## Background
We are a start-up that paints walls and large panels in halls. Our painters stand in spray mist all day. We want them to work from a distance with a remote-controlled painting robot: a wheeled base that carries a jointed arm with a gravity-fed spray gun. Pilot customers are waiting for the first units. After that we expect 20 a year.

## Goals
- Carry 5 kg at the tool mount, gun included, and reach at least 800 mm from the arm's upright axis.
- Point the gun and turn its fan in any direction. The tool must turn at least 300° either way.
- Follow a wall at a steady distance without turning away from it. Drive at 1.2 m/s.
- Stop within 0.8 m when power is lost, and hold on a 1 in 12 ramp. The arm must not drop.
- Work 3 hours on a charge at an average of 450 W, and recharge at a dock.
- Cost at most €30,000 to build, with little money for tooling.

## Constraints
- Base without arm: at most 1000 mm long and 750 mm wide. Whole robot: at most 130 kg.
- Hard indoor floors with dips of up to 5 mm, where all wheels must keep their grip.
- Water-based paint only, no explosive atmosphere. Paint mist settles everywhere.
- No hose or cable may hang along the arm, where it would drag through wet paint.
- The gun is bought: 600 ml cup, 110 l/min at 2 bar. Air comes from the hall's line, 6 to 7 bar, through a DN 7.2 quick coupling.
- Tool mount to ISO 9409-1-50-4-M6, so that other tools fit.
- The battery must come out on the hall floor, without removing the upper covers.
- Leave a place behind the arm for a light camera mast, which some customers will add later.

## Design

## Keeping station along a wall

The stroke along a wall decides the base. Two driven wheels with castors must turn away from the wall to correct their distance. Four steered wheels can follow it, but need eight motors. I take four mecanum wheels, 254 mm across, each on its own geared hub motor: four drives, and any direction. Twelve rollers a wheel stand 2π × 108 / 12 = 57 mm apart. Each is 94 mm long and lies at 45°, so it covers 66 mm, and the contact passes on without a gap.

The motors turn at 680°/s, or 11.9 rad/s × 0.127 m = 1.5 m/s. The ramp asks for 111 × 9.81 / 12 = 91 N, which is 2.9 N m a wheel against 12 rated. Spring-applied brakes hold 8 N m each. Together they pull 4 × 8 / 0.127 = 252 N, or 2.3 m/s², and stop the base in about 0.6 m with 50 ms of delay.

Mecanum wheels steer properly only when all four press on the floor, and a rigid chassis would lift one over a dip. So each wheel sits on a swing arm 110 mm long under a coil spring, drops 5.8 mm and rises 14. The rate at the wheel is 20 N/mm. In a 5 mm dip the lightest wheel keeps 160 − 5 × 20 = 60 N of spring force. The arm stands near the front axle, so the front springs are longer when free, 122 mm against 116. I leave out dampers and rely on the friction of the pivot bushes, some 20 N at the wheel; if trials show that the base rocks, dampers must go in.

## A battery that leaves by the side

Three hours at 450 W are 1350 Wh. To last until it has aged to 80 %, the pack must hold 1350 / 0.8 = 1690 Wh when new; one of 60 Ah would run for only 2.6 h by then. So I take a lithium iron phosphate pack of 24 V and 75 Ah, which holds 1800 Wh. Its 40 round cells of 15 Ah, 33 mm across and 140 long, lie in three layers of up to 14. That makes 462 mm of length and 99 of height, in a case of 480 × 172 × 105 mm. The cells weigh some 11 kg and the whole pack some 15. Laid lengthways the pack would have to lie higher, above the two suspension shafts. Laid across, it fits low between the shafts, which leave 275 mm, and slides out of the left flank. It is longer than the 410 mm chassis is wide, so a sheet-steel pod covers each end.

## An arm with its air inside

A bought arm would save much development, but I would have to run the hose outside it. So I build the joints round hollow shafts. Pointing the gun and turning its fan takes six axes. With links of 425 and 392 mm, the last joint stands √(917² + 133²) = 927 mm from the upright axis when stretched.

I estimate 112 N m at the shoulder, stretched out with 5 kg; that is still to be tested. The large joint has a size 25 strain wave gear of 101 to 1 and a motor of 1.6 N m. That gives 1.6 × 101 × 0.7 = 113 N m, less a little seal drag. The gear's average limit is 108 N m, and the controller allows 150 at peak. One joint size throughout would be simpler. But the three wrist gears would then weigh 2.9 kg more at about 0.85 m, which adds 24 N m at the shoulder. So there are two sizes, three joints of each. The wrists have size 14 gears, rated 11 N m and 28 at peak.

A crossed roller bearing inside each gear carries the output. For a brake, a spring raises a pin into a star wheel on the rotor, and a solenoid holds it down under power. The star slips at 1.6 × 101 = 162 N m at a large joint, so a hard stop spares the gear.

One hose through all joints would be wound up by every turn. Instead each link has its own hose, which ends under a joint's cap in a rotary union. The hose is 6 mm as far as the elbow and 4 mm from there on. The bores are 13 mm in the large joints and 8 mm in the wrists. Wires share the bores and twist between ties. From 6 bar I expect 2.9 bar before the gun's throttle at 110 l/min, still to be tested.

A servo pulls the trigger through a lever, and a return spring shuts the gun if the servo dies. The gun sits in a clamp and a fork, which fit it one way only.

## Power and stopping

The wheels run on 24 V. A converter feeds the arm with 48 V, so thin wires can pass the joints. A large joint at full rating takes 11 A, and the controller slows any path that asks for more than 16 A in all. Two relays in series cut the wheel drives, and two more the wheel brakes.

## What twenty a year can pay for

The body covers are the dearest tooling question. If an injection tool for the upper shell costs €60,000, the first 20 robots carry €3,000 each, a tenth of the cost aim. So shell and tub are vacuum-formed ABS, trimmed with a router, and the shell is painted. The tub's front and tail lean 3° for draft. Tail panels, scoops and joint caps are printed in nylon.

The chassis is laser-cut and bent steel, welded and powder-coated. Its width may vary by 2 mm each way, so shims fill the space beside the suspension shafts and the lid's screws sit in slots. Lid, rails and posts are aluminium, which helps the mass limit. The joint housings are cast in A356 with cored rooms, then machined; the two sizes keep the patterns few. Link tubes, their flanges and the foot are turned from 6061. The tubes are bonded to their flanges, with a dowel at each end to keep the axes parallel. The upper tube is 86 × 3 mm. At its bored ends 112 N m gives 8 MPa, and some 24 beside the dowel holes, against 240 at yield, so strength doesn't decide its size. The rollers are rubber moulded on aluminium cores: 960 a year from one mould. Gears, motors, bearings, unions, battery, arm controller and computer are bought.

## Building and opening it

The welded chassis first gets its contacts, camera, air inlet and battery straps, then suspension and wheels. The rails then go down their last 9 mm against the springs while the wheels hang. Lid, tub, electronics, arm plate and shell follow, then the arm from the foot outward, then the tool. What service needs goes in last: the wheel drivers on plates in the floor, and the battery.

## Against the brief

- **5 kg at 800 mm:** met by estimate at the shoulder with the arm straight, 112 × 789 / 917 = 96 N m against 108. With the elbow bent it may reach 112 − 49 × 0.128 = 106, too near to trust, so the arm must be weighed before release. Fully stretched it exceeds the rating and may be held only for a time. Wrist 1 holds 5 kg without limit only up to about 65 mm beyond the mount: 49 N × 0.192 m = 9.4 N m, and the wrist's own weight takes the rest. The filled gun weighs about 2.3 kg and stays within the rating.
- **Reach and turning:** met, 927 mm and 360° either way at the tool. **Aim:** missed in part. The arm can point the gun any way, but the cup turns with it and feeds only while it stands above the gun, so the fan can't be turned freely while painting. Turning the air cap by hand sets the fan between passes; is that enough for you, or should we look for a pressure-fed cup with a collapsing bag, which feeds at any angle?
- **Following a wall, speed:** met by the drive, which could do 1.5 m/s and is held to 1.2; how steadily it keeps its distance is to be tested.
- **Stopping:** 0.6 m on the level by calculation, to be tested. Down the ramp 1.5 m/s would take 0.85 m, so the controller holds the base to 1.2 m/s everywhere, which is all the brief asks and takes 0.56 m there. Slantwise only two wheels brake, with 178 N: down the ramp 1.07 m/s, the most they reach, takes 0.78 m, too near 0.8 to trust, so the controller must go slower that way. Ramp: met, 91 N against 178. Arm held without power: met at rest by the brake pins, 162 N m against 112 at the shoulder, but each joint may turn 60 / 101 = 0.6° before its star catches, so the tool can sink by some 15 mm from rest. Whether the pins catch a fast-turning star, and how far a moving arm runs on while its stars slip, are to be tested, and the controller must limit each joint's speed to suit.
- **Running time:** met, 1800 / 450 = 4 h with a new battery and 0.8 × 4 = 3.2 h once it has aged to 80 %. **Dock:** missed so far. Two contacts on the bumper are ready for it, but its own contacts, its charger and the way the robot finds it must be worked out before the first delivery.
- **Size:** met, about 860 × 640 mm over the hub caps; the scanners must fit into the 140 mm of length and 110 mm of width that are left. **Mass:** met by estimate, about 111 kg, or some 113 kg with two scanners of about 1 kg each.
- **Dips:** met with the arm drawn in, 5.8 mm of drop. Missed with the arm stretched out and loaded: the wheel across from it is nearly unloaded, and a dip takes another 5 × 20 = 100 N. While the base drives, the controller must keep the arm drawn in so far that every wheel grips and a braked stop can't tip the robot; that reach is to be worked out and tested, and it shortens the strokes.
- **Mist:** the arm's caps and turning seams have seals, and a fan blows filtered air into the base; to be tested. So is whether the scanners called for below work in the mist, which also settles on their windows.
- **Hoses and cables:** met. Only short ends show at the foot and the tool.
- **Air supply:** the DN 7.2 nipple is in the rear wall; 2.9 bar against the gun's 2 is to be tested. **Tool mount:** met, four M6 on a 50 mm circle, a 31.5 mm recess and a 6 mm pin hole.
- **Battery:** met. Pod, two lugs and an end stop come off, though the pod's screws face the floor.
- **Mast:** a 150 mm seat is there, under a cover. How a mast sways is to be tested.
- **Remote control:** radio, camera and computer are aboard; the painter's handset isn't in the model yet and must be chosen.
- **Cost:** not costed; parts, labour, moulds and patterns must be priced before the first order. Formed covers, bent sheet and two joint sizes serve it.

Some weak spots stay open. The body leans about 1° with full load at full reach, which lowers the gun by up to some 20 mm, and the arm's path must make up for it. The elbow has only about 160° free each way, and the joints' end stops are in software, which must keep its count of turns through a power cut. Guns that need 300 l/min can't be fed through these shafts. The base drags one air hose, and what keeps it from under the wheels must be worked out. At full pull the servo's rating leaves (1 − 0.5) / 0.030 = 17 N to hold the trigger, which must be tried on the gun and may call for a stronger servo. Wheels and nose stand 10 to 14 mm ahead of the bumper, so it guards only against low obstacles between the wheels. This last one can't stay, as a wheel could run over a foot: safety laser scanners must watch every way the base drives and stop it short of a person, which weighs on the cost. Where they can see past the wheels, what holds them and how they are wired into the stop is still to be worked out. The model has neither the scanners nor the dock yet, and no robot may leave us without the scanners and the limits on reach, joint speed and driving speed.

design.py (build123d, millimetres) builds the pieces and their assembly, and ends with product, the parts list, where each made piece names the folder of its shop programs. Its other words: bodies: what moves as one, the first standing still; joins: how the copies of a body hold; joints: a tree, each at 0 in the pose drawn; stops: copies that meet at the end of a range; couples: gears, screws, belts and cables; followers: pushed along until they touch; rolls: how it runs on the floor; springs: their two ends; order: each copy with the way it comes from, and how far; show: about six seconds of the product at work; along: threaded on before the wire is fixed; yearly: how many are made in a year; spec: the ratings, loads, sizes and flows of such a product; drives: what moves each axis; tools: tool points with their payload; harnesses: wires and cables with their ends, holds and runs, cut to length. Part 1 of 5:

FILE: design.py
"""Mobile spray-painting manipulator: mecanum chassis, formed body, six-axis arm and gravity-fed spray gun."""

import functools
import math
from collections import defaultdict, namedtuple
from dataclasses import dataclass, replace

from build123d import *


# ---------------------------------------------------------------- sizes: wheels and suspension
WHEEL_R, WHEEL_X, WHEEL_Y, WHEEL_W = 127, 260, 267, 96
ROLLERS, ROLLER_ANGLE, ROLLER_R, ROLLER_END_R, ROLLER_LEN = 12, 45, 19, 14.3, 94
ROLLER_RING = WHEEL_R - ROLLER_R
CORE_D, CORE_BORE, ROLLER_AXLE_D, ROLLER_AXLE_LEN = 20, 10, 8, 98
ROLLER_BUSH, PIVOT_BUSH = (8, 12, 8, 16, 1.5), (20, 24, 12, 30, 3)  # bore, outside, length, flange, its thickness
PLATE_T, TAB_W, TAB_END, TOOTH_ROOT = 3, 18, 9, 94
HUB_D, HUB_BOSS_D, HUB_SCREWS, HUB_SCREW_R = 150, 56, 6, 62
AXLE_D, AXLE_SHOULDER_D, AXLE_THREAD, AXLE_FLATS, AXLE_TAIL = 17, 24, 16, 12, 16  # M16 x 1.5 with two flats
TORQUE_PLATE_T, TORQUE_PLATE_R, TORQUE_SCREW_X = 6, 14, (24, 38)
SWING_LEN, SWING_W, SWING_R, SWING_Y, SWING_NOSE = 110, 28, 20, 183.3, 166
SWING_RANGE = (-3, 7.3)  # from the ride height a wheel drops 6 mm and rises 14
SWING_BELLY, SWING_HEEL, SWING_STOP, BUFFER = 16, 10.6, 155, (10, 5, 6)  # the arm's depth under its axis at the axle and at the buffer; buffer: diameter, height, stud
AXLE_SLOT_W, AXLE_SLOT_TOP = 28, WHEEL_R + 28
SPRING_AT, SPRING_D, SPRING_WIRE, SPRING_COILS, SPRING_POCKET = 148, 25, 3.5, 14, 5  # 11 N/mm, or 20 at the wheel
SPRING_FREE = {"Suspension spring": 122, "Rear suspension spring": 116}  # at the ride height they carry the sprung weight: 250 N on a front wheel, 160 on a rear one
GUIDE_D, GUIDE_TIP_D, GUIDE_LEN, GUIDE_PILOT, CROSS_SHAFT_D, SHIM_T = 16, 10, 85, 20, 25, 1.5
PIVOT_X = WHEEL_X - SWING_LEN

# ---------------------------------------------------------------- sizes: chassis
CHASSIS_FRONT, CHASSIS_REAR, CHASSIS_Y, CHASSIS_Z, CHASSIS_TOP, CHASSIS_T = 345, -390, 205, 100, 267, 3
END_RETURN = 28
LID_T, RAIL_W, RAIL_H = 8, 30, 20
LID_TOP = CHASSIS_TOP + LID_T
RAIL_Y, RAIL_Z = CHASSIS_Y - CHASSIS_T - RAIL_W / 2, CHASSIS_TOP - RAIL_H / 2
SPRING_FITTED = CHASSIS_TOP - RAIL_H - (WHEEL_R + SWING_R - SPRING_POCKET)
RAIL_END, RAIL_SCREW_X, LID_SCREW_X = 335, (-275, -135, 135, 275), (-320, -110, 110, 320)
LID_FLOAT, LID_POCKET_W, LID_POCKET = 1.5, 15, 3.6  # the lid's screws float so far to each side, as the welded channel's width varies by 2 each way
POD_X, POD_Y, POD_Z, POD_TOP, POD_T = 120, 285, 118.5, 243, 1.5
TRAY_X, TRAY_Y, TRAY_T = 114, 278, 5
TRAY_Z = POD_Z + POD_T
BATTERY, END_STOP, END_STOP_SCREW_X = (172, 480, 105), (80, 20, 8), 30
FUSE, FUSE_AT, FUSE_EAR = (18, 30, 38), (-101, 254.5), 8
BATTERY_STUDS, BATTERY_HANDLE, STUD_BOSS, STUD_LEN = {"minus": (0, 88), "plus": (0, 66)}, (50, 32, 30, 42), 3, 12  # handle: half width, depth, from and to in height
PAD, PAD_GAP, STRAP_GAP = (80, 8, 3), 2, 1
END_STOP_Y = (BATTERY[1] + END_STOP[1]) / 2 + PAD_GAP
STRAP_Y, STRAP_W, STRAP_T, STRAP_SCREW_X, POD_SCREW_Y = 219, 24, 1.5, 104, 262
BUMPER_Y, BUMPER_Z, BUMPER_TOP, BUMPER_DEPTH, BUMPER_T, BUMPER_BEVEL = 168, 86, 182, 32, 2, 45
BUMPER_TIP = BUMPER_Y + (BUMPER_DEPTH - BUMPER_T) / math.tan(math.radians(BUMPER_BEVEL))
CONTACT, CONTACT_Z, CONTACT_SCREW_Y = (76, 22, 4), (158, 116), 26
CAMERA, CAMERA_Z, CAMERA_SCREW_Y = (90, 25, 22), 226, 22.5
GUARD_W, GUARD_LIP, GUARD_TOP = 54, 15, 211
INLET_AT, INLET_D, INLET_LEN = (-60, 235), 16, 20  # the air inlet in the rear wall: y and z, its thread, its length inward

# ---------------------------------------------------------------- sizes: body
ARM_X, ARM_Z = 205, 522
CREASE_Z, DECK_Z, DECK_SLOPE, SHELL_T = 431, 519, 4.5, 3
NOSE_X, NOSE_START, NOSE_DROP = 386, 215, 13
# The shell's sections: x, half width of the flat top, points (y, z) down the shoulder, half width at the crease.
SHELL_ROWS = [
    (NOSE_X, 165, [(200, 488), (232, 474), (255, 452)], 268),
    (300, 172, [(205, 503), (237, 482), (261, 456)], 274),
    (NOSE_START, 178, [(209, 512), (241, 487), (266, 458)], 279),
    (58, 184, [(213, 522), (246, 492), (273, 460)], 286),
    (-112, 188, [(215, 533), (249, 498), (277, 463)], 290),
    (-126, 188, [(226, 539), (260, 516), (278, 480), (281, 463), (287, 449)], 290),
    (-480, 188, [(228, 566), (262, 536), (279, 486), (281, 465), (287, 450)], 290),
]
SHELL_RUNS = [(0, 3), (2, 5), (4, 6), (5, 7)]  # nose, flank, scoop ramp, haunch
SCOOP_ROWS, SCOOP_RAKE = (-112, -126), 0.27  # these two sections lean: forward per mm down
TAIL_EDGE = [(-356, 300, 0), (-368, 222, 60), (-388, 162, 40), (-444, 132, 20), (-470, 60, 150)]
DECK_REAR, DECK_FRONT, DECK_Y, DECK_CORNER, PANEL_GAP = -243, 213, 165, 42, 0.8
MAST_X, MAST_D, MAST_SCREW_R = -372, 150, 58
SCOOP = [(-130, 201, 5.5), (-108, 207, 8), (-87, 275.5, 5.5), (-114, 275.5, 8), (-129, 244, 40)]
SCOOP_HEM, SCOOP_HEM_SLOPE = (-93, 460), 27  # x and z of the blunt lower edge behind the shell, which rises toward the rear
TAIL_LAMP = [(-356, 229, 9.5), (-308, 229, 9.5), (-297, 279, 9.5), (-346, 279, 9.5)]
TAIL_LENS, TAIL_LENS_Z = [*TAIL_LAMP[:2], (-296, 286, 4), (-345, 286, 4)], 484
BEAD_R, BEAD_H, BEADS = 5, 1.2, [(14 * across + 1.5 * down, 12 * down - 3) for across in (-1, 0, 1) for down in range(-2, 4)]
TAIL_SLOT = (-446, -422, -97, -86)
TAIL_BOARD, TAIL_BOARD_AT, TAIL_BOARD_TILT, TAIL_BOARD_SCREW = (32, 56), (-327, 249, 524), 48, 19
BUTTON_X, BUTTON_Y, BUTTON_D = (338, 311, 268), 97, 16
TUB_T, TUB_EDGE, TUB_DRAFT, TUB_TOP, TUB_KNEE, TUB_FRONT, TUB_REAR = 3, 20, 3, CREASE_Z - 0.5, 335, 352, -436
TUB_WINDOW = (-290, 296, 165)
TUB_SCREWS = [(x, y) for x in (-250, 0, 250) for y in (-175, 175)]
SIDE_SLOTS, SIDE_SLOT = [(305, 250), (130, 256), (-150, 264)], (11, 26)
FASCIA_DEPTH, FASCIA_T, FASCIA_EDGE, BOND_LINE = 36, 2.5, 9, 0.15
FASCIA_POST_D, FASCIA_POST_LEN, FASCIA_POSTS = 12, 33.3, [(side * x, y) for side in (1, -1) for x, y in ((218, 405), (40, 370), (40, 418))]
FASCIA = [(72, 350, 40), (128, 337, 40), (208, 337, 25), (247, 388, 60), (265, 427, 14), (238, 466, 50), (192, 487, 70)]
LAMP_Y, LAMP_Z, LAMP_ARMS, LAMP_ARM_W = 156, 402, [(60, 66), (182, 88), (302, 52)], 22
HEAD_BOARD = [(-90, -30), (0, -46), (38, -46), (42, 60), (0, 60), (-90, 28)]
HEAD_BOARD_Z, HEAD_BOARD_SCREWS = 16, [(-40, 22), (-40, -24), (30, 0)]
STOP_Y, SWITCH_Y, FAN_Y, TAIL_FITTINGS_Z, FAN, FAN_SCREW = -62, -14, 44, 372, 60, 25
SWITCH_PLATE_T, INSERT_HOLE = 2.5, (2.05, 6.5)  # radius, depth
ISOLATOR, ISOLATOR_STUD_X, FILTER_T = (38, 30), 10, 9

# ---------------------------------------------------------------- sizes: frame and electrics
ARM_POST_D, ARM_POST_X, ARM_POST_Y, ARM_PLATE_T, RISER_D, RISER_H = 30, 52, 135, 15, 156, 32
ARM_PLATE_Z = ARM_Z - RISER_H - ARM_PLATE_T
LEAD_NOTCH_D = 30  # in the arm plate's front edge, for the leads of the rear push button
DECK_POST, DECK_POST_X, DECK_POST_Y, DECK_FRAME_T = 20, (100, -190), 150, 3
DECK_TAPE_T = 0.5
PANEL_SCREWS = [(x, y) for x in (-425, -30) for y in (-147, 147)]
DECK_GROMMET_X, DECK_SLOT, ARM_CABLE_D = -118, 7, 6.4
BOARD_T, BOARD_LIFT = 1.6, 12
POWER_BOARD, POWER_BOARD_AT = (170, 110), (-196, 78)
WHEEL_BOARD, WHEEL_BOARD_AT = (90, 80), (235, 62)
BELLY_HATCH, BELLY_LAP, BELLY_T = (52, 128), 14, 6  # half sizes of the openings in the floor
# Sockets on the boards: x, y, angle.
POWER_SOCKETS = {"battery": (-76, 5, 0), "charge": (-72, -41, 180), "converter": (76, -9, 0), "rear left": (-48, -40, 0), "rear right": (-22, -40, 0), "front left": (26, -40, 0), "front right": (52, -40, 0),
                 "computer": (76, 24, 90), "radio": (14, 45, 0), "fan": (-42, 45, 0), "stop": (-62, 45, 0), "buttons": (62, 45, 0), "head lamps": (36, 45, 0), "tail lamps": (-20, 45, 0), "return": (-76, 22, 0),
                 "charge link": (-76, -13, 0), "converter return": (76, 8, 0)}
WHEEL_SOCKETS, TOOL_SOCKETS, HEAD_SOCKET = {"J1": (0, -32, 0), "J2": (-2, 32, 0), "J3": (24, 34, 0), "J4": (39.5, 23, 90)}, {"J1": (16, 0, 90), "J2": (-4, 15, 0)}, (-62, 5)
# Bought boxes on the lid: middle x, y, then length, width, height.
UNITS = {"Arm controller": (-50, -82, 240, 110, 110), "Converter": (-4, 110, 150, 96, 60), "Computer": (222, 0, 104, 130, 50), "Radio": (-243, -82, 56, 90, 26)}
UNIT_EAR, UNIT_EAR_T = 12, 2
LID_PORTS, LID_PORT_D = [(-130, -2), (-230, -2), (112, 20)], 32
MOUNT, NARROW_MOUNT, MOUNT_H, CONTROLLER_MOUNTS = (19, 19), (15, 9), 4.5, {"net fore": (60, -43), "net aft": (-90, -43), "stop": (-108, 10)}
LID_MOUNTS = {"dock": (-185, 10), "drive aft": (-70, 20), "drive fore": (50, 20), "nose aft": (-60, 48), "nose fore": (80, 48), "nose": (180, 88), "front": (280, 90)}
AIR_MOUNTS, AIR_PLATE_MOUNT_X = {"air aft": (-250, -60), "air middle": (-110, -50), "air fore": (30, -10)}, 142  # under the lid, and under the arm plate

# ---------------------------------------------------------------- sizes: arm
SHOULDER_HEIGHT, UPPER_ARM, FOREARM, ELBOW_LEG, WRIST_OFFSET, FLANGE_REACH = 162.5, 425, 392.2, 67.8, 126.7, 99.6
POSE = {"base": 3, "shoulder": 28, "elbow": 118, "wrist 1": 1, "wrist 2": 270, "wrist 3": 180}
FOOT_R, FOOT_BORE_R, FOOT_SOLE, FOOT_BOLT_R, FOOT_POCKET = 75.5, 54, 13, 66, 15
GLAND_X, GLAND_Z, GLAND_SEAT_D = -67, 34, 22
UPPER_TUBE, FORE_TUBE, FLARE, TUBE_LAP = (43, 3), (37.5, 2.5), 16, 24  # radius, wall
TUBE_SKIM, TUBE_PIN, FOOT_PIN, ODD_COUPLER = 0.4, 4, 6, 6  # bored off a tube's wall; dowels; degrees by which one coupling screw is out of step
FOOT_PINS = [(0, FOOT_BOLT_R), (0, -FOOT_BOLT_R)]  # in foot and arm plate, the first has a round hole and the second a slot
FOOT_PIN_SLOT, FOOT_PIN_DEPTH, FOOT_PIN_LEAD = 8, 8, 0.3  # the slot's length; depth and lead-in of hole and slot
GEAR_RATIO = 101
SPIGOT_PLAY, PLAY, GEAR_FIT, GLUE_GAP, GRIP, BUSH_GRIP = 0.05, 0.02, 0.0075, 0.03, 0.01, 0.025  # on the radius: spigots, pilots, the gear's seat, bonded seats, ground seats, bushes
SEAM, SLIDE_RING_T, SEAL_T, BAND_T, BAND_STRETCH, GASKET_T, GASKET_GAP, CAP_T = 2.2, 0.8, 2, 2, 0.4, 3, 2, 2
POST_ANGLES, PIN_ANGLE, RIB_T = (60, 180, 300), 120, 3
POST_FLATS, STANDOFF_FLATS = 5, 5.5  # across the standoffs that the brake star passes, and across the others
WAVE_H, LIP_T = 1.5, 1.5  # the wave washer behind the rotor's rear bearing as fitted, and the housing's lip that backs it
# Heights above the motor barrel's top
STAR_Z, STAR_T, SHAFT_END, PILOT_Z, RING_Z, RING_T, DISC_T, BOARD_Z, COVER_T = 1, 2, 8.5, 9.5, 14, 2.5, 0.5, 18, 1.5
CLUTCH_FLAT, CLUTCH_SHIM, HUB_Z, HUB_FLANGE_Z, HUB_PITCH, HUB_RELIEF = 0.8, 0.5, 4.5, 12, 0.5, 1
TIE_RISE, TIE_DROP, GUIDE_COLLAR = 2.7, 12, 1.2  # the wires' ties above the cover plate and below the seam, and their guides
ANCHOR_FLAT, WIRE_EXIT = 1, 240  # the flats of the cover plate's hole; the angle at which the wires leave it
TAIL_HORNS = {"base": 150, "elbow": 60, "wrist 3": 330}  # the angle of the wires' tie on a seam, where it isn't WIRE_EXIT
UNION_SINK, UNION_GAP, BARB_SLEEVE, HOSE_BEND = 2, 0.4, 0.5, 3.5  # the air union's seat; gap and sleeve at its barb; a hose's bend, in diameters
TUBE_TAIL, TUBE_PITCH = 4, 0.75  # the cable tube's thread below the output flange
COVER_Z = BOARD_Z + BOARD_T + BOARD_LIFT
PIN_D, PIN_TOP, PIN_ROOF, PIN_STROKE, PIN_BUSH_D, PIN_BUSH_LEN = 8, 0.5, 3, 2.5, 10, 10
PIN_SPRING = (4.5, 0.3, PIN_BUSH_LEN + PIN_TOP - PIN_ROOF, 14)  # outside, wire, fitted, free: 0.6 N, and 0.4 N with the pin up
COIL_D, COIL_Z, ARMATURE_D, ARMATURE_Z, ROD_D, ROD_GAP = 12, 5.5, 6, (9, 14.5), 2, 1
CAP_ROWS = [(0, 1, 1), (0.35, 0.99, 0.8), (0.68, 0.965, 0.5), (0.88, 0.92, 0.25), (0.97, 0.86, 0.1), (1, 0.78, 0)]  # share of height, radius, nose
# ISO 9409-1-50-4-M6
ISO_R, ISO_STEP, ISO_BOLT_R, ISO_RECESS_R, ISO_RECESS, ISO_PIN = 31.5, 6.5, 25, 15.75, 6, 6
TOOL_SOCKET_X, TOOL_SOCKET_Z, TOOL_SOCKET_SEAT_D, TOOL_SOCKET_PITCH = -37, 22, 12, 0.5  # M8 x 0.5: panel socket, IEC 61076-2-104
TOOL_BOARD_R, TOOL_BOARD_Z, TOOL_BOARD_SCREWS = 30, 17, [(0, 25.5), (0, -25.5)]
AIR_OUTLET_AT, AIR_GROMMET = (60, 30), (7, 6.5)  # where the air hose leaves the tool flange: angle and height, hole and wall


@dataclass(frozen=True)
class Module:
    """A size of joint. Origin: where the joint's axis (z, cap up) meets the side port's (x). The inside is"""

    name: str
    r: float  # barrel
    out: float  # to the output seam
    port: float  # to the port's seam
    wall: float
    blend: float
    rim: tuple  # the cap's seam: height on the axis, slant
    cap_top: float
    spigot_r: float
    band: float  # width of the rubber ring, and length of the spigot
    collar: float
    screw: float
    couplers: int
    ring_screws: int
    spline_screws: int
    gear_r: float
    gear_len: float
    ring_len: float  # fixed ring of the crossed roller bearing
    ring_screw_r: float
    spline_r: float  # rigid ring, the output
    spline_screw_r: float
    spline_bore_r: float
    cam_len: float
    adapter: float
    bulkhead: float
    stator_r: float
    stator_len: float
    rotor_r: float
    rotor_bore_r: float
    motor_r: float
    bearing: tuple  # bore, outside, width
    pilot: tuple
    post_r: float
    pin_r: float
    socket_r: float
    ribs: tuple  # angles, between the gear's screws
    encoders: tuple  # outside radii of the output's magnet ring and the rotor's code disc
    clutch_spring: tuple  # the shaft that it clears and the bore that it works in
    hub_flats: float
    seals: tuple  # lip seals in the adapter plate and in the output flange: bore, outside, width
    horn_r: float  # the wire anchor's bore: the wires and their tie pass the air union
    hose: tuple  # the air hose: outside, bore
    hose_shift: float  # off the axis in the wire bush, away from the wires
    barb: tuple  # of the rotary air union: length, bore
    union: tuple  # its body: diameter, length, reach and depth of its push-in port

    port_r = property(lambda s: s.r - 1)
    groove_r = property(lambda s: s.r - BAND_T)
    gear_z = property(lambda s: s.collar + s.gear_len - s.out)
    seat_z = property(lambda s: s.gear_z + s.adapter)
    stator_top = property(lambda s: s.seat_z + 2 + s.stator_len)
    rear_z = property(lambda s: s.stator_top + 4)
    lip_z = property(lambda s: s.rear_z + s.bearing[2] + WAVE_H)
    top = property(lambda s: s.lip_z + LIP_T)
    stub_r = property(lambda s: s.bearing[0] / 2 - 0.5)
    clutch_r = property(lambda s: s.bearing[1] / 2 - 3)
    seal_floor = property(lambda s: s.collar + 3 - s.seals[1][2])  # above the seam
    wire_slot = property(lambda s: s.hose[0] - 1)
    anchor_r = property(lambda s: s.horn_r + 2.5)
    cover_top = property(lambda s: s.top + COVER_Z + COVER_T)
    air_z = property(lambda s: s.union[1] - s.union[0] / 2 - UNION_SINK)  # above the cover plate, as is the next
    barb_z = property(lambda s: -UNION_SINK - UNION_GAP - s.barb[0])
    board_r = property(lambda s: s.r - s.wall - 2.5)
    board_flat = property(lambda s: s.motor_r + 0.5)


BIG = Module("Big", r=58, out=63.4, port=74.4, wall=3.5, blend=5, rim=(39, 16), cap_top=73, spigot_r=51, band=11, collar=5, screw=4, couplers=10, ring_screws=12, spline_screws=16,
             gear_r=55, gear_len=34, ring_len=22, ring_screw_r=51, spline_r=42.5, spline_screw_r=38.5, spline_bore_r=31, cam_len=13, adapter=4, bulkhead=10,
             stator_r=34.5, stator_len=28, rotor_r=21, rotor_bore_r=14, motor_r=41.5, bearing=(25, 37, 7), pilot=(15, 21, 4), post_r=40, pin_r=38.5, socket_r=34, ribs=(92, 120, 150, 180, 210, 240, 268), encoders=(13, 20),
             clutch_spring=(30, 40), hub_flats=41, seals=((25, 32, 4), (22, 28, 4)), horn_r=11, hose=(6, 4), hose_shift=0.7, barb=(7, 3.5), union=(11, 15, 17, 13))
SMALL = Module("Small", r=38.5, out=50.7, port=49, wall=3, blend=2.4, rim=(29, 12), cap_top=58, spigot_r=32, band=8, collar=4, screw=3, couplers=8, ring_screws=8, spline_screws=8,
               gear_r=35, gear_len=23.5, ring_len=16.5, ring_screw_r=32, spline_r=25, spline_screw_r=22, spline_bore_r=18, cam_len=9, adapter=3, bulkhead=7,
               stator_r=19, stator_len=18, rotor_r=12, rotor_bore_r=9.5, motor_r=25.5, bearing=(17, 26, 5), pilot=(10, 15, 4), post_r=24.5, pin_r=23, socket_r=21, ribs=(92, 136, 180, 224, 268), encoders=(8.5, 14),
               clutch_spring=(22, 28), hub_flats=30, seals=((17, 23, 3), (15, 21, 3)), horn_r=7.5, hose=(4, 2.6), hose_shift=0.2, barb=(5, 2.4), union=(8, 12, 13, 10))
NECKED = replace(SMALL, port=WRIST_OFFSET - SMALL.out)  # wrist 2 has a longer port
FOOT_H, TOOL_FLANGE_LEN = SHOULDER_HEIGHT - BIG.out, FLANGE_REACH - SMALL.out

# ---------------------------------------------------------------- sizes: tool (origin on the flange's face, x toward the cup)
BRACKET_T, BRACKET_X, BRACKET_Y, GRIP_D, GRIP_Z, CLAMP_GAP, CLAMP_X, CLAMP_H, CLAMP_W, CLAMP_SCREW_Y = 8, 11.9, 31, 20, -34, 1, 11, 20.5, 45, 17
FORK_X, FORK_Y, FORK_Z, FORK_PLAY = (29, 38), 17, (-21, -44), 0.05  # z: its floor and its tips
GUN_X, GUN_W, GUN_HEAD, CUP_AT, CUP_ANGLE = 92, 22, (-118, -150), (136, -111), 26
GUN_SIDE = [(12, -22, 6), (12, -46, 6), (40, -55, 30), (62, -72, 20), (79, -84, 10), (79, -124, 6), (105, -124, 6), (113, -96, 30), (117, -58, 14), (109, -41, 8), (78, -40, 30), (50, -27, 40)]
TRIGGER_PIVOT, TRIGGER_Z = (100, -107), -113
VALVE_X, HOSE_END = -25, 74
VALVE_INLET_Y = 20  # the air valve's inlet is on its far side
SERVO, SERVO_AT, SERVO_SHAFT_Z, SERVO_SCREWS = (30, 40, 66), (27, -21.5, -72), -90, (8.5, 38)  # the lever swings beside the trigger's shoulder
SLEEVE_D, SLEEVE_LEN, LEVER_T, LEVER_SWING = 8, 20, 5, 50
LEVER_PIN = (12, TRIGGER_Z - SLEEVE_D / 2)
LEVER_TAIL, RETURN_ANCHOR, ANCHOR_D, ANCHOR_LEN = (57.5, -87.5), (57.5, 0), 4, 11
RETURN_SPRING = (11, 1.1, RETURN_ANCHOR[1] - LEVER_TAIL[1] - ANCHOR_D, 57, 35)  # outside, wire, fitted, free, coils: 12 to 23 N, 0.35 to 0.5 N m on the lever
SERVO_PLATE_T, SERVO_PLATE_SCREWS = 3, [(-6, -18), (6, -18)]

PITCH = {3: 0.5, 4: 0.7, 5: 0.8, 6: 1, 8: 1.25, 12: 1.5}  # M12 x 1.5: cable gland, EN 60423
CLEAR = {3: 3.4, 4: 4.5, 5: 5.5, 6: 6.6, 8: 9}
EDGE_BREAK = 0.3  # cut edges that a hand meets are chamfered so far, or tumbled, and are drawn square
UP, DOWN = (0, 0, 1), (0, 0, -1)
ON_BASE = (Align.CENTER, Align.CENTER, Align.MIN)


# ---------------------------------------------------------------- features
Drilling = namedtuple("Drilling", "at along d depth thread sink ream fine", defaults=(0, 0, False, 0))  # thread: its depth; sink: countersink diameter; fine: a fine pitch
Flange = namedtuple("Flange", "at heading width angle face flanges", defaults=((),))  # face: x along the bend, y from its end
Sheet = namedtuple("Sheet", "t face flanges", defaults=((),))


def polar(r, angle):
    return r * math.cos(math.radians(angle)), r * math.sin(math.radians(angle))


def circle_of(r, count):
    """Evenly spaced points, half a step off the x axis."""
    return [polar(r, (k + 0.5) * 360 / count) for k in range(count)]


def corners(x, y):
    return [(x, y), (-x, y), (-x, -y), (x, -y)]


def frame(origin, z, x=None):
    return Location(Plane(origin=origin, x_dir=x, z_dir=z))


def both_sides(half):
    """A closed outline from its +y half."""
    return half + [(x, -y, r) for x, y, r in reversed(half)]


def chamfered(points):
    """Corners (r, z) or (r, z, chamfer) as plain corners."""
    out = []
    for before, p, after in zip([points[-1], *points], points, [*points[1:], points[0]]):
        if len(p) == 2:
            out.append(p)
        else:
            out += [tuple(a + (b - a) * p[2] / math.dist(p[:2], q[:2]) for a, b in zip(p[:2], q)) for q in (before, after)]
    return out


def half_section(points):
    """The sketch of a turned piece, to revolve about z."""
    return Face(Wire.make_polygon([(r, 0, z) for r, z in chamfered(points)]))


def ring_section(inner, outer, z0, z1):
    return half_section([(inner, z0), (outer, z0), (outer, z1), (inner, z1)])


def turning(points):
    return math.copysign(1, sum(a[0] * b[1] - a[1] * b[0] for a, b in zip(points, [*points[1:], points[0]])))


def outline(points, inset=0):
    """A face through corners (x, y, radius), drawn in by inset."""
    points = points[:: int(turning(points))]
    spots, bends = [Vector(p[:2]) for p in points], []
    for before, p, after, given in zip([spots[-1], *spots], spots, [*spots[1:], spots[0]], points):
        a, b = (p - before).normalized(), (after - p).normalized()
        turn = math.atan2(a.cross(b).Z, a.dot(b))
        inward = Vector(-a.Y - b.Y, a.X + b.X).normalized()
        p = p + inward * (inset / math.cos(turn / 2))
        r = given[2] - inset * math.copysign(1, turn) if len(given) > 2 and given[2] else 0
        leg = r * abs(math.tan(turn / 2))
        bends.append((p - a * leg, p + inward * math.copysign(r / math.cos(turn / 2) - r, turn), p + b * leg))
    edges = []
    for (start, middle, end), following in zip(bends, [*bends[1:], bends[0]]):
        if (end - start).length > 1e-6:
            edges.append(Edge.make_three_point_arc(start, middle, end))
        if (following[0] - end).length > 1e-6:
            edges.append(Edge.make_line(end, following[0]))
    return Face(Wire(edges))


def oblong(x0, x1, y0, y1, r=0):
    return outline([(x0, y0, r), (x1, y0, r), (x1, y1, r), (x0, y1, r)])


def disc(d, x=0, y=0):
    return Face(Wire.make_circle(d / 2, Plane(origin=(x, y, 0))))


def flatted(r, depth):
    """A circle with two flats."""
    return (disc(2 * r) & oblong(-2 * r, 2 * r, depth - r, r - depth)).faces()[0]


def cut_flats(half, z):
    """Two flats on the upper end of the shaft that is being built."""
    add([column(oblong(-20, 20, side * half, side * 30), z, z + 20) for side in (1, -1)], mode=Mode.SUBTRACT)


def pierced(face, *openings):
    return face.cut(*openings).faces()[0]


def tapped(at, along, size, thread, depth=None):
    """A tapped hole: blind and drilled three pitches past its thread, or through a given depth."""
    return Drilling(tuple(at), tuple(along), size, depth or thread + 3 * PITCH[size], thread)


def sunk(at, along, size, depth):
    """A clearance hole countersunk for ISO 10642."""
    return Drilling(tuple(at), tuple(along), CLEAR[size], depth, sink=2.24 * size)


def drill(holes):
    """Cuts the holes from the piece that is being built."""
    tools = []
    for h in holes:
        r = h.d / 2
        side = [(h.sink / 2, -0.5), (h.sink / 2, 0), (r, h.sink / 2 - r)] if h.sink else [(r, -0.5)]
        if 0 < h.thread < h.depth:
            side += [(r, h.thread), (r := r - PITCH[h.d] / 2, h.thread)]
        tools.append(frame(h.at, h.along) * Solid.revolve(half_section([(0, -0.5), *side, (r, h.depth), (0, h.depth)]), 360, Axis.Z))
    add(tools, mode=Mode.SUBTRACT)


def bend_line(flange):
    return Pos(*flange.at) * Rot(0, 0, flange.heading - 90)


def bend_spans(flange):
    """The stretches of a bend that are left between the slots that run through it."""
    return [sorted(v.X for v in edge.vertices()) for edge in flange.face.edges() if abs(edge.center().Y) < 1e-6]


def fold(sheet, place=Location()):
    """Adds a sheet and its flanges to the piece that is being built; the inner bend radius is one thickness."""
    t = sheet.t
    extrude(place * sheet.face, t, dir=place.z_axis.direction)
    for flange in sheet.flanges:
        edge, rise = place * bend_line(flange), 2 * t if flange.angle > 0 else -t
        hinge = edge * Pos(0, 0, rise)
        for span in bend_spans(flange):
            add(Solid.revolve(edge * Rot(90, 0, 0) * oblong(*span, 0, t), abs(flange.angle), Axis(hinge.position, hinge.x_axis.direction * flange.angle)))
        fold(Sheet(t, flange.face, flange.flanges), hinge * Rot(flange.angle, 0, 0) * Pos(0, 0, -rise))


def wall(at, heading, width, length, angle=90, openings=(), flanges=()):
    face = oblong(-width / 2, width / 2, 0, length)
    return Flange(at, heading, width, angle, pierced(face, *openings) if openings else face, flanges)


def pan(length, width, depth, t, floor=(), lower_wall=(), short=0):
    """A sheet with four walls bent up, by its outer sizes; the lower wall may end short."""
    x, y, leg = length / 2 - 2 * t, width / 2 - 2 * t, depth - 2 * t
    face = oblong(-x, x, -y, y)
    walls = [wall((0, y), 90, 2 * x - 1, leg), wall((0, -y), 270, 2 * x - 1, leg - short, openings=lower_wall), wall((x, 0), 0, 2 * y - 1, leg), wall((-x, 0), 180, 2 * y - 1, leg)]
    return Sheet(t, pierced(face, *floor) if floor else face, walls)


def column(face, z0=CREASE_Z - 20, z1=620):
    return Solid.extrude(Pos(0, 0, z0) * face, (0, 0, z1 - z0))


# ---------------------------------------------------------------- body covers
DECK = Pos(ARM_X, 0, DECK_Z) * Rot(0, DECK_SLOPE, 0)
LEAN = math.tan(math.radians(TUB_DRAFT))
NOSE = Pos(TUB_FRONT + BOND_LINE, 0, TUB_TOP) * Rot(0, TUB_DRAFT, 0) * frame((0, 0, -TUB_TOP), (1, 0, 0), (0, 1, 0))  # on the tub's front wall: x across, y the height
TAIL = Pos(TUB_REAR, 0, TUB_TOP) * Rot(0, -TUB_DRAFT, 0) * frame((0, 0, TAIL_FITTINGS_Z - TUB_TOP), (-1, 0, 0), (0, 1, 0))
SWITCH_PLATE = TAIL * Pos(0, 0, -TUB_T - SWITCH_PLATE_T)


def on_deck(x):
    return (x - ARM_X) / math.cos(math.radians(DECK_SLOPE))


def crown(x):
    """Height of the shell's top: a plane, falling away in a parabola over the nose."""
    return DECK_Z - (x - ARM_X) * math.tan(math.radians(DECK_SLOPE)) - NOSE_DROP * (max(x - NOSE_START, 0) / (NOSE_X - NOSE_START)) ** 2


def shell_section(row, depth, skirt):
    x, flat, shoulder, crease = row
    curve = Edge.make_spline([Vector(x, y, z) for y, z in [(flat, crown(x)), *shoulder, (crease, CREASE_Z)]], [(0, 1, 0), (0, (crease - shoulder[-1][0]) * 0.7, CREASE_Z - shoulder[-1][1])])
    steps = [k / 20 for k in range(21)]
    points = [curve @ s + Vector(0, (curve % s).Z, -(curve % s).Y) * depth for s in steps]
    points.append(points[-1] + curve % 1 * skirt)
    points = [p + Vector(((crown(x) - p.Z) * SCOOP_RAKE - depth / 2) * (x in SCOOP_ROWS), 0) for p in points]
    left = Edge.make_spline(points, parameters=steps + [1 + skirt / 150])
    right = left.mirror(Plane.XZ)
    return Wire([Edge.make_line(right @ 0, left @ 0), left, Edge.make_line(left @ 1, right @ 1), right])


@functools.cache
def hull(depth=0):
    """The solid under the shell's outer face, or under a face that lies so much deeper. It reaches a little below the crease."""
    runs = [Solid.make_loft([shell_section(row, depth, 8 + depth / 2) for row in SHELL_ROWS[a:b]]) for a, b in SHELL_RUNS]
    return runs[0].fuse(*runs[1:], glue=True).solids()[0]


def shell_plan():
    return outline(both_sides([(NOSE_X - 1, TAIL_EDGE[0][1], 0), *TAIL_EDGE]))


def shell_windows():
    hatch = oblong(DECK_REAR, DECK_FRONT, -DECK_Y, DECK_Y, DECK_CORNER).fuse(disc(RISER_D + 3, ARM_X)).clean().faces()[0]
    sides = [outline([(x, side * y, r) for x, y, r in points], inset) for side in (1, -1) for points, inset in ((SCOOP, 0), (TAIL_LAMP, 4))]
    return [hatch, disc(MAST_D + 2 * PANEL_GAP, MAST_X), *sides, oblong(*TAIL_SLOT, 5.25)]


def button_seats():
    return [frame((x, BUTTON_Y, crown(x)), (crown(x - 1) - crown(x + 1), 0, 2), (0, 1, 0)) for x in BUTTON_X]


def shell_holes():
    return [Drilling(tuple(seat.position), tuple(-seat.z_axis.direction), BUTTON_D + 0.5, 2 * SHELL_T) for seat in button_seats()]


def make_shell():
    with BuildPart() as shell:
        add(hull())
        add(hull(SHELL_T), mode=Mode.SUBTRACT)
        add(column(shell_plan(), CREASE_Z), mode=Mode.INTERSECT)
        add([column(window) for window in shell_windows()], mode=Mode.SUBTRACT)
        drill(shell_holes())
    return shell.part


def make_scoop(side):
    """The louvred air outlet in the shoulder's step."""
    with BuildPart() as scoop:
        add(column(outline(SCOOP, 0.15)) & hull(0.6))
        add(hull(6), mode=Mode.SUBTRACT)
        split(bisect_by=Plane(Pos(SCOOP_HEM[0], 0, SCOOP_HEM[1]) * Rot(0, SCOOP_HEM_SLOPE, 0)), keep=Keep.TOP)
        add([column(Pos(2.4 * k, 10 * k) * oblong(-120, -109, 222, 226, 1.5)) for k in range(5)], mode=Mode.SUBTRACT)
        if side < 0:
            mirror(about=Plane.XZ, mode=Mode.REPLACE)
    return scoop.part


def tail_board_seat(side):
    x, y, z = TAIL_BOARD_AT
    return Pos(x, side * y, z) * Rot(0, 0, 90 - 90 * side) * Rot(-TAIL_BOARD_TILT, 0, 0)


def make_tail_lens(side):
    """A translucent red lens with three rows of beads: its rim is bonded on the shell, and two posts carry the lamp's board."""
    seat, skin = tail_board_seat(1), hull(-2.6)
    posts = [seat * Pos(0, y, BOARD_T) for y in (-TAIL_BOARD_SCREW, TAIL_BOARD_SCREW)]
    beads = [frame(*max(skin.find_intersection_points((seat * Pos(*at)).z_axis), key=lambda hit: hit[0].Z)) for at in BEADS]
    with BuildPart() as lens:
        add(column(outline(TAIL_LENS), TAIL_LENS_Z) - hull(-0.15))
        add(column(outline(TAIL_LAMP, 5.5), TAIL_LENS_Z + 28) - hull(0.6))
        with Locations(*posts):
            Cylinder(4, 30, align=ON_BASE)
        add(skin, mode=Mode.INTERSECT)
        add([bead * Pos(0, 0, BEAD_H - BEAD_R) * Solid.make_sphere(BEAD_R, angle1=35) for bead in beads])
        with Locations(*posts):
            Cylinder(*INSERT_HOLE, align=ON_BASE, mode=Mode.SUBTRACT)
        if side < 0:
            mirror(about=Plane.XZ, mode=Mode.REPLACE)
    return lens.part


def tub_plans():
    """The tub's outline at the lid, at the knee and at the crease."""
    front, rear = (lambda z: TUB_FRONT - (TUB_TOP - z) * LEAN), (lambda z: TUB_REAR + (TUB_TOP - z) * LEAN)
    halves = {
        LID_TOP: [(342, 208, 30), (292, 209, 30), (276, 203, 8), (-98, 204, 900), (-305, 203, 34), (-336, 181, 40), (-373, 143, 40), (-413, 119, 34), (rear(LID_TOP), 88, 40)],
        TUB_KNEE: [(front(TUB_KNEE), 232, 22), (293, 235, 10), (278, 221, 10), (-98, 224, 900), (-318, 222, 12), (-342, 192, 40), (-376, 147, 40), (-416, 121, 20), (rear(TUB_KNEE), 90, 20)],
        TUB_TOP: [(TUB_FRONT, 269, 12), (294, 273, 8), (282, 271, 8), (-98, 288, 900), (-355, 287, 12), (-365, 221, 40), (-383, 156, 40), (-421, 126, 20), (TUB_REAR, 92, 20)],
    }
    return {z: both_sides(half) for z, half in halves.items()}


def tub_body(depth=0, skirt=0):
    """The solid inside the tub's outer face, or inside a face that lies so much deeper, running on by a skirt. The floor's edge is round."""

    def moved(corner, low, high, rise, on=0):
        """A leaning wall measures more across than it is thick."""
        lean = (Vector(high[:2]) - Vector(low[:2])) / rise
        at = Vector(corner[:2]) + lean * on - lean.normalized() * depth * (math.hypot(1, lean.length) - 1)
        return at.X, at.Y, corner[2]

    floor, knee, top = zip(*[(moved(a, a, b, TUB_KNEE - LID_TOP), moved(b, a, c, TUB_TOP - LID_TOP), moved(c, b, c, TUB_TOP - TUB_KNEE, skirt)) for a, b, c in zip(*tub_plans().values())])
    rows = [(LID_TOP + TUB_EDGE - fall, floor, TUB_EDGE - run) for fall, run in (polar(TUB_EDGE - depth, angle) for angle in range(0, 73, 12))]
    rows += [(TUB_KNEE, knee, depth), (TUB_TOP + skirt, top, depth)]
    return Solid.make_loft([(Pos(0, 0, z) * outline(plan, inset)).outer_wire() for z, plan, inset in rows], ruled=True)


def tub_windows():
    (rear, front, half), (w, h) = TUB_WINDOW, SIDE_SLOT
    return [oblong(rear, front, -half, half, 12), *(oblong(x - w / 2, x + w / 2, side * y - h / 2, side * y + h / 2, 5.25) for x, y in SIDE_SLOTS for side in (1, -1))]


def tub_holes():
    def through(seat, x, y, d):
        return Drilling(tuple((seat * Pos(x, y)).position), tuple(-seat.z_axis.direction), d, 2 * TUB_T)

    grille = [through(TAIL, FAN_Y + x, y, 7) for r, count in ((13, 6), (23, 12)) for x, y in circle_of(r, count)]
    fan = [through(TAIL, FAN_Y + x, y, CLEAR[4]) for x, y in corners(FAN_SCREW, FAN_SCREW)]
    lamps = [through(NOSE, side * (LAMP_Y - 62), LAMP_Z, 24) for side in (1, -1)]
    posts = [through(NOSE, x, y, 3.5) for x, y in FASCIA_POSTS]
    floor = [Drilling((x, y, LID_TOP), UP, 7, 2 * TUB_T) for x, y in TUB_SCREWS]
    return [through(TAIL, STOP_Y, 0, 22.5), through(TAIL, SWITCH_Y, 0, 22.5), *grille, *fan, *lamps, *posts, *floor]


def make_tub():
    """The black lower cover of the body; it is open toward the lid."""
    with BuildPart() as tub:
        add(tub_body())
        add(tub_body(TUB_T, 10), mode=Mode.SUBTRACT)
        add([column(window, CHASSIS_TOP) for window in tub_windows()], mode=Mode.SUBTRACT)
        drill(tub_holes())
    return tub.part


def make_tail_panel(side):
    """Closes the tail between the tub and the shell."""
    plan = tub_plans()[TUB_TOP]
    with BuildPart() as panel:
        add(column(pierced(outline(plan), outline(plan, 3.5)) & oblong(TUB_REAR - 5, -345, 0.1, 276), CREASE_Z))
        add(hull(SHELL_T + 0.1), mode=Mode.INTERSECT)
        with Locations(*[(TUB_REAR, 42, CREASE_Z + z) for z in range(40, 101, 12)]):
            Box(20, 56, 4, mode=Mode.SUBTRACT)  # vents
        if side < 0:
            mirror(about=Plane.XZ, mode=Mode.REPLACE)
    return panel.part


def fascia_ring(z, inset):
    return (Pos(0, 0, z) * outline(FASCIA + [(-x, y, r) for x, y, r in reversed(FASCIA)], inset)).outer_wire()


@functools.cache
def fascia_body(inset=0):
    """A drafted dish with a round edge, on the tub's front wall."""
    straight, edge = FASCIA_DEPTH - FASCIA_EDGE, FASCIA_EDGE - inset
    nose = [fascia_ring(straight + rise, straight * LEAN + FASCIA_EDGE - run) for run, rise in (polar(edge, angle) for angle in (0, 20, 40, 60, 80))]
    return Solid.make_loft([fascia_ring(0, inset), nose[0]]).fuse(Solid.make_loft(nose), glue=True).solids()[0]


def lamp_star(side, inset=0):
    """The three-armed head lamp."""
    points = []
    for (angle, length), (following, _) in zip(LAMP_ARMS, [*LAMP_ARMS[1:], LAMP_ARMS[0]]):
        tip, across, gap = Vector(polar(length, angle)), Vector(polar(LAMP_ARM_W * 0.36, angle + 90)), (following - angle) % 360
        points += [(tip - across, 5), (tip + across, 5), (Vector(polar(LAMP_ARM_W * 0.62 / math.sin(math.radians(gap / 2)), angle + gap / 2)), 12)]
    return outline([(side * (LAMP_Y + p.X), LAMP_Z + p.Y, r) for p, r in points], inset)


def make_fascia():
    with BuildPart() as fascia:
        add(fascia_body())
        add(fascia_body(FASCIA_T), mode=Mode.SUBTRACT)
        add([column(lamp_star(side), FASCIA_DEPTH - 8, FASCIA_DEPTH + 1) for side in (1, -1)], mode=Mode.SUBTRACT)
    return fascia.part


def fascia_post_holes():
    return [Drilling((0, 0, 0), UP, 2.3, 9)]


def make_fascia_post():
    """Solvent-bonded in the fascia; a screw from inside the tub draws it home."""
    with BuildPart() as post:
        Cylinder(FASCIA_POST_D / 2, FASCIA_POST_LEN, align=ON_BASE)
        drill(fascia_post_holes())
    return post.part


def switch_plate_sheet():
    """Backs the tub's tail, and takes a blow on the stop button."""
    holes = [disc(22.5, STOP_Y), disc(22.5, SWITCH_Y), disc(FAN - 3, FAN_Y), *(disc(CLEAR[4], FAN_Y + x, y) for x, y in corners(FAN_SCREW, FAN_SCREW))]
    return Sheet(SWITCH_PLATE_T, pierced(oblong(-79, 79, -32, 32, 4), *holes))


def make_switch_plate():
    with BuildPart() as plate:
        fold(switch_plate_sheet())
    return plate.part


def make_head_lens(side):
    """A translucent blue lens, bonded behind the fascia by its flange; three posts carry the lamp's board."""
    back = FASCIA_DEPTH - FASCIA_T - 0.2
    posts = [(LAMP_Y + x, LAMP_Z + y) for x, y in HEAD_BOARD_SCREWS]
    with BuildPart() as lens:
        extrude(Pos(0, 0, back) * lamp_star(1, 0.3), FASCIA_T + 0.7)
        extrude(Pos(0, 0, back) * lamp_star(1, -3), -2)
        extrude(Pos(LAMP_Y, LAMP_Z, back) * oblong(-46, 36, -30, 30, 6), -2)
        with Locations(*[(x, y, HEAD_BOARD_Z + BOARD_T) for x, y in posts]):
            Cylinder(4, back - 1 - HEAD_BOARD_Z - BOARD_T, align=ON_BASE)
            Cylinder(*INSERT_HOLE, align=ON_BASE, mode=Mode.SUBTRACT)
        if side < 0:
            mirror(about=Plane.YZ, mode=Mode.REPLACE)
    return lens.part


def deck_panel_sheet():
    face = oblong(on_deck(DECK_REAR) + PANEL_GAP, on_deck(DECK_FRONT) - PANEL_GAP, PANEL_GAP - DECK_Y, DECK_Y - PANEL_GAP, DECK_CORNER - PANEL_GAP)
    return Sheet(SHELL_T, pierced(face, disc(RISER_D + 3), disc(14, DECK_GROMMET_X), oblong(DECK_GROMMET_X, 0, -DECK_SLOT / 2, DECK_SLOT / 2)))  # the slot lets it off past the cable


def deck_panel_holes():
    return [sunk((x, y, SHELL_T), DOWN, 3, SHELL_T) for x, y in PANEL_SCREWS]


def make_deck_panel():
    with BuildPart() as panel:
        fold(deck_panel_sheet())
        drill(deck_panel_holes())
    return panel.part


def mast_cover_sheet():
    return Sheet(SHELL_T, disc(MAST_D))


def mast_cover_holes():
    return [sunk((x, y, SHELL_T), DOWN, 3, SHELL_T) for x, y in circle_of(MAST_SCREW_R, 4)]


def make_mast_cover():
    """Blanks the seat of the camera mast, which this version does not carry."""
    with BuildPart() as cover:
        fold(mast_cover_sheet())
        drill(mast_cover_holes())
    return cover.part


# ---------------------------------------------------------------- arm: housings and links
def port_seam(length):
    """The frame of a side port's seam: z points out of the port."""
    return frame((length, 0, 0), (1, 0, 0), UP)


def coupler_spots(m, r):
    """One is out of step, so that a spigot fits its socket one way only."""
    return [polar(r, (k + 0.5) * 360 / m.couplers + ODD_COUPLER * (k == 0)) for k in range(m.couplers)]

def coupler_seats(m, seam=Location()):
    """The heads of the radial screws that hold a spigot in its socket."""
    return [seam * frame((x, y, -m.band / 2), (x, y, 0), UP) for x, y in coupler_spots(m, m.groove_r)]


def socket_holes(m, seam=Location()):
    return [sunk(seat.position, -seat.z_axis.direction, m.screw, m.groove_r - m.spigot_r + 1) for seat in coupler_seats(m, seam)]


def spigot_bore(m):
    return m.spline_screw_r + m.screw + 0.5


def spigot_holes(m):
    depth = m.spigot_r - spigot_bore(m) + 0.5
    return [tapped((x, y, -m.band / 2), Vector(-x, -y).normalized(), m.screw, depth, depth) for x, y in coupler_spots(m, m.spigot_r)]


def socket(m, seam):
    """Machines a port of the piece that is being built: bore with lead-in, seat of the rubber ring, screw holes."""
    bore = [(0, -m.band - 0.5), (m.spigot_r, -m.band - 0.5), (m.spigot_r, -0.5), (m.spigot_r + 0.5, 0), (0, 0)]
    for section in (half_section(bore), ring_section(m.groove_r, m.r + 2, -m.band, 0)):
        revolve(seam * section, seam.z_axis, mode=Mode.SUBTRACT)
    drill(socket_holes(m, seam))


def rim_seat(m, lift=0):
    """The slanted plane of the cap's seam."""
    return Pos(0, 0, m.rim[0]) * Rot(0, -m.rim[1], 0) * Pos(0, 0, lift)


@functools.cache
def housing_body(m, stock=0):
    """The tee's outside, with stock on its three mouths."""
    with BuildPart() as tee:
        with Locations(Pos(0, 0, -m.r - 20) * Rot(0, 0, 180)):
            Cylinder(m.r, 2 * m.r + 40, align=ON_BASE)
        extrude(port_seam(0) * disc(2 * m.port_r), m.port + stock)
        fillet([e for e in tee.edges() if e.geom_type not in (GeomType.LINE, GeomType.CIRCLE)], m.blend)
        split(bisect_by=Plane(rim_seat(m, stock)), keep=Keep.BOTTOM)
        split(bisect_by=Plane.XY.offset(SEAM - m.out - stock), keep=Keep.TOP)
    return tee.part


def housing_rooms(m, reach=10, stock=0):
    """The cored rooms: under the cap, round the ribbed motor barrel; and in the port."""
    floor = m.seat_z + m.bulkhead
    with BuildPart() as upper:
        revolve(Rot(90, 0, 0) * outline([(0, m.top + stock), (m.motor_r, m.top + stock), (m.motor_r, floor, 3), (m.r - m.wall, floor, 1.4), (m.r - m.wall, m.r + reach), (0, m.r + reach)]), Axis.Z)
        with Locations(*[Rot(0, 0, angle) * Pos(m.r / 2, 0, floor) for angle in m.ribs]):
            Box(m.r, RIB_T, m.top - floor - 3, align=ON_BASE, mode=Mode.SUBTRACT)
        bosses = [disc(PIN_BUSH_D + 5, *polar(m.pin_r, PIN_ANGLE)), *(disc(7, *polar(m.post_r, angle)) for angle in POST_ANGLES)]
        add([column(boss, floor, m.top + stock) for boss in bosses], mode=Mode.SUBTRACT)
    with BuildPart() as port:
        extrude(port_seam(0) * disc(2 * m.spigot_r - 2), m.port + reach)
        revolve(half_section([(0, -m.out), (m.r, -m.out), (m.r, floor), (m.r - m.wall, floor), (m.r - m.wall, m.r), (0, m.r)]), Axis.Z, mode=Mode.SUBTRACT)
    return upper.part, port.part


def housing_bores(m):
    """Radius and end of each step, from the gear's side: gear, stator, winding room, rear bearing, shaft."""
    return [(m.gear_r + GEAR_FIT, m.seat_z), (m.stator_r + GLUE_GAP, m.stator_top), (m.stator_r - 2, m.rear_z), (m.bearing[1] / 2, m.lip_z), (m.bearing[1] / 2 - 2.5, m.top + 1)]


def stepped_bore(steps, start):
    points = [(0, start)]
    for r, end in steps:
        points += [(r, points[-1][1]), (r, end)]
    return half_section([*points, (0, points[-1][1])])


def gear_holes(m):
    return [tapped((x, y, m.seat_z), UP, m.screw, m.bulkhead, m.bulkhead) for x, y in circle_of(m.ring_screw_r, m.ring_screws)]


def standoff_holes(m):
    return [tapped((*polar(m.post_r, angle), m.top), DOWN, 3, 7) for angle in POST_ANGLES]


def pin_seat(m):
    return Drilling((*polar(m.pin_r, PIN_ANGLE), m.top), DOWN, PIN_BUSH_D, PIN_BUSH_LEN)


def lead_hole(m):
    """The motor's leads leave the barrel toward the port."""
    return Drilling((m.motor_r, 0, m.rear_z - m.screw - 0.3), (-1, 0, 0), 2 * m.screw, m.motor_r - m.stator_r + 3)


def make_housing(m):
    mouth = SEAM - m.out
    with BuildPart() as housing:
        add(housing_body(m))
        for room in housing_rooms(m):
            add(room, mode=Mode.SUBTRACT)
        revolve(stepped_bore(housing_bores(m), -m.out), Axis.Z, mode=Mode.SUBTRACT)
        revolve(half_section([(0, mouth), (m.gear_r + 0.5, mouth), (m.gear_r - 0.5, mouth + 1), (0, mouth + 1)]), Axis.Z, mode=Mode.SUBTRACT)
        socket(m, port_seam(m.port))
        drill([*gear_holes(m), *standoff_holes(m), pin_seat(m), lead_hole(m)])
    return housing.part


def elbow_body(r, leg):
    """Two legs, along z and x, mitred round a ball."""
    with BuildPart() as bend:
        with BuildSketch(Plane.YZ):
            with BuildLine():
                Polyline((0, -r), (0, leg), (r, leg), (r, 0))
                RadiusArc((r, 0), (0, -r), r)
            make_face()
        revolve(axis=Axis.Z)
        mitre = Plane(origin=(0, 0, 0), z_dir=(-1, 0, 1))
        split(bisect_by=mitre, keep=Keep.TOP)
        mirror(about=mitre)
    return bend.part


ELBOW_SEAMS = (Pos(0, 0, ELBOW_LEG), port_seam(ELBOW_LEG))


def make_elbow():
    with BuildPart() as elbow:
        add(elbow_body(BIG.port_r, ELBOW_LEG))
        add(elbow_body(BIG.spigot_r - 1, ELBOW_LEG + 1), mode=Mode.SUBTRACT)
        for seam in ELBOW_SEAMS:
            socket(BIG, seam)
    return elbow.part


def cap_ring(m, rise, r, nose, drop=0):
    """A section of the cap, from the slanted seam (rise 0) to the level top (1); it is drawn out toward the port."""
    slant, seam = math.tan(math.radians(m.rim[1])), m.rim[0] + GASKET_GAP / math.cos(math.radians(m.rim[1]))
    plan = [polar(r + nose * max(math.cos(math.radians(angle)), 0) ** 12, angle) for angle in range(0, 360, 15)]
    return Wire([Edge.make_spline([Vector(x, y, (1 - rise) * (seam + slant * x) + rise * m.cap_top - drop) for x, y in plan], periodic=True, parameters=list(range(25)))])


def make_cap(m):
    nose, plate = m.port - m.band - m.r - 1.5, m.top + COVER_Z + COVER_T
    posts = [polar(m.post_r, angle) for angle in POST_ANGLES]
    with BuildPart() as room:
        add(Solid.make_loft([cap_ring(m, rise, m.r * size - CAP_T, 0, CAP_T) for rise, size, _ in CAP_ROWS]))
        with Locations(*[(x, y, plate) for x, y in posts]):
            Cylinder(4.5, m.cap_top, align=ON_BASE, mode=Mode.SUBTRACT)
    with BuildPart() as cap:
        add(Solid.make_loft([cap_ring(m, rise, m.r * size, nose * tip) for rise, size, tip in CAP_ROWS]))
        extrude(Face(cap_ring(m, 0, m.r + 0.8, nose)), 3, dir=UP)  # bead round the seam
        add(room.part, mode=Mode.SUBTRACT)
        with Locations(*[(x, y, m.cap_top + 1) for x, y in posts]):
            CounterBoreHole(CLEAR[3] / 2, 3.1, m.cap_top + 1 - plate - cap_boss(m), m.cap_top + 1 - plate)
    return cap.part


def cap_boss(m):
    """What the cap's screw clamps of its boss."""
    return {"Big": 13.5, "Small": 5.5}[m.name]


def gasket_sheet(m):
    stretch = 1 / math.cos(math.radians(m.rim[1]))
    outer, inner = (Face(Wire([Edge.make_ellipse(r * stretch, r)])) for r in (m.r, m.r - m.wall))
    return Sheet(GASKET_T, pierced(outer, inner))


def make_gasket(m):
    """Closed-cell foam, squeezed by a third."""
    with BuildPart() as gasket:
        fold(gasket_sheet(m))
    return gasket.part


def make_band(m):
    """The flat rubber ring over a row of coupling screws."""
    with BuildPart() as band:
        revolve(ring_section(m.groove_r - BAND_STRETCH, m.r, 0.2 - m.band, -0.1), Axis.Z)
    return band.part


def seam_ring_sheet(m, t):
    return Sheet(t, pierced(disc(2 * m.r), disc(2 * m.gear_r - 1.7)))


def make_slide_ring(m):
    """The face seal of a turning seam: it runs on the housing's rim."""
    with BuildPart() as ring:
        fold(seam_ring_sheet(m, SLIDE_RING_T))
    return ring.part


def make_seam_seal(m):
    """Closed-cell foam, squeezed by 30 %: it presses the slide ring on the rim and shuts the seam behind it."""
    with BuildPart() as seal:
        fold(seam_ring_sheet(m, SEAL_T))
    return seal.part


def socket_profile(m, z):
    """A turned socket with its mouth up at z, from the rubber ring's seat over the rim to the bore's floor."""
    return [(m.groove_r, z - m.band), (m.groove_r, z), (m.spigot_r, z, 0.5), (m.spigot_r, z - m.band - 0.5)]


def foot_profile():
    neck = FOOT_H - BIG.band
    return [(FOOT_BORE_R, 0, 0.5), (FOOT_R, 0, 0.5), (FOOT_R, FOOT_SOLE + 3), (BIG.r - 0.5, neck), *socket_profile(BIG, FOOT_H), (BIG.spigot_r - 1, neck - 0.5), (BIG.spigot_r - 1, neck - 4), (FOOT_BORE_R, neck - 12)]


def foot_bolt_holes():
    return [Drilling((x, y, FOOT_SOLE), DOWN, CLEAR[8], FOOT_SOLE) for x, y in circle_of(FOOT_BOLT_R, 4)]


def dowel_hole(z, along):
    return Drilling((*FOOT_PINS[0], z), along, FOOT_PIN, FOOT_PIN_DEPTH, sink=FOOT_PIN + 2 * FOOT_PIN_LEAD, ream=True)


def dowel_slot(wider=0):
    """It points at the round hole: its flanks clock the riser, and its length takes up the scatter of the dowels' distance."""
    x, y = FOOT_PIN / 2 + wider, FOOT_PIN_SLOT / 2 + wider
    return Pos(*FOOT_PINS[1]) * oblong(-x, x, -y, y, x)


def dowel_seats(z, along):
    """Cuts the hole and the slot for the riser's dowels into a face of the piece that is being built."""
    drill([dowel_hole(z, along)])
    extrude(Pos(0, 0, z) * dowel_slot(), FOOT_PIN_DEPTH, dir=along, mode=Mode.SUBTRACT)
    loft([Pos(0, 0, z) * dowel_slot(FOOT_PIN_LEAD), Pos(0, 0, z + along[2] * FOOT_PIN_LEAD) * dowel_slot()], ruled=True, mode=Mode.SUBTRACT)


def foot_side_holes():
    wall = 1 - GLAND_X - FOOT_BORE_R
    return [*socket_holes(BIG, Pos(0, 0, FOOT_H)), tapped((GLAND_X, 0, GLAND_Z), (1, 0, 0), 12, wall, wall)]


def foot_pockets():
    """Vees round the bolt heads."""
    apex = FOOT_BOLT_R - FOOT_POCKET / math.sqrt(2)
    return [Rot(0, 0, angle) * outline([(apex + x, y, 8.5) for x, y in ((0, 0), (20, -20), (40, 0), (20, 20))]) for angle in range(45, 360, 90)]


def make_foot():
    with BuildPart() as foot:
        revolve(half_section(foot_profile()), Axis.Z)
        add([column(pocket, FOOT_SOLE, FOOT_H) for pocket in foot_pockets()], mode=Mode.SUBTRACT)
        extrude(frame((GLAND_X, 0, GLAND_Z), (-1, 0, 0)) * disc(GLAND_SEAT_D), 10, mode=Mode.SUBTRACT)
        dowel_seats(0, UP)
        drill(foot_bolt_holes() + foot_side_holes())
    return foot.part


def flare(m):
    return FLARE if m is BIG else 3


def stub_bore(tube):
    return tube[0] - tube[1] + TUBE_SKIM - SPIGOT_PLAY - 2.5


def tube_flange_profile(m, tube):
    """Spigot, flared collar and the stub that is bonded into the tube."""
    r, stub, end = tube[0], tube[0] - tube[1] + TUBE_SKIM - SPIGOT_PLAY, flare(m) + TUBE_LAP
    collar = [(m.port_r, 4), (r + 3, FLARE - 4)] if m is BIG else []
    return [(spigot_bore(m), -m.band), (m.spigot_r - SPIGOT_PLAY, -m.band, 0.5), (m.spigot_r - SPIGOT_PLAY, 0), (m.port_r, 0), *collar, (r, flare(m)), (stub, flare(m)), (stub, end, 0.8), (stub_bore(tube), end), (stub_bore(tube), 10), (spigot_bore(m), 1)]


def tube_flange_holes(m, tube):
    """A dowel through tube and stub keeps the axes at a link's two ends parallel. Wrist 1 faces the other way."""
    side = -1 if m is BIG else 1
    return [*spigot_holes(m), Drilling((side * (tube[0] - tube[1] + TUBE_SKIM), 0, flare(m) + TUBE_LAP / 2), (-side, 0, 0), TUBE_PIN - 0.02, 3, ream=True)]


def make_tube_flange(m, tube):
    with BuildPart() as flange:
        revolve(half_section(tube_flange_profile(m, tube)), Axis.Z)
        drill(tube_flange_holes(m, tube))
    return flange.part


UPPER_TUBE_LEN = UPPER_ARM - 2 * (BIG.port + FLARE)
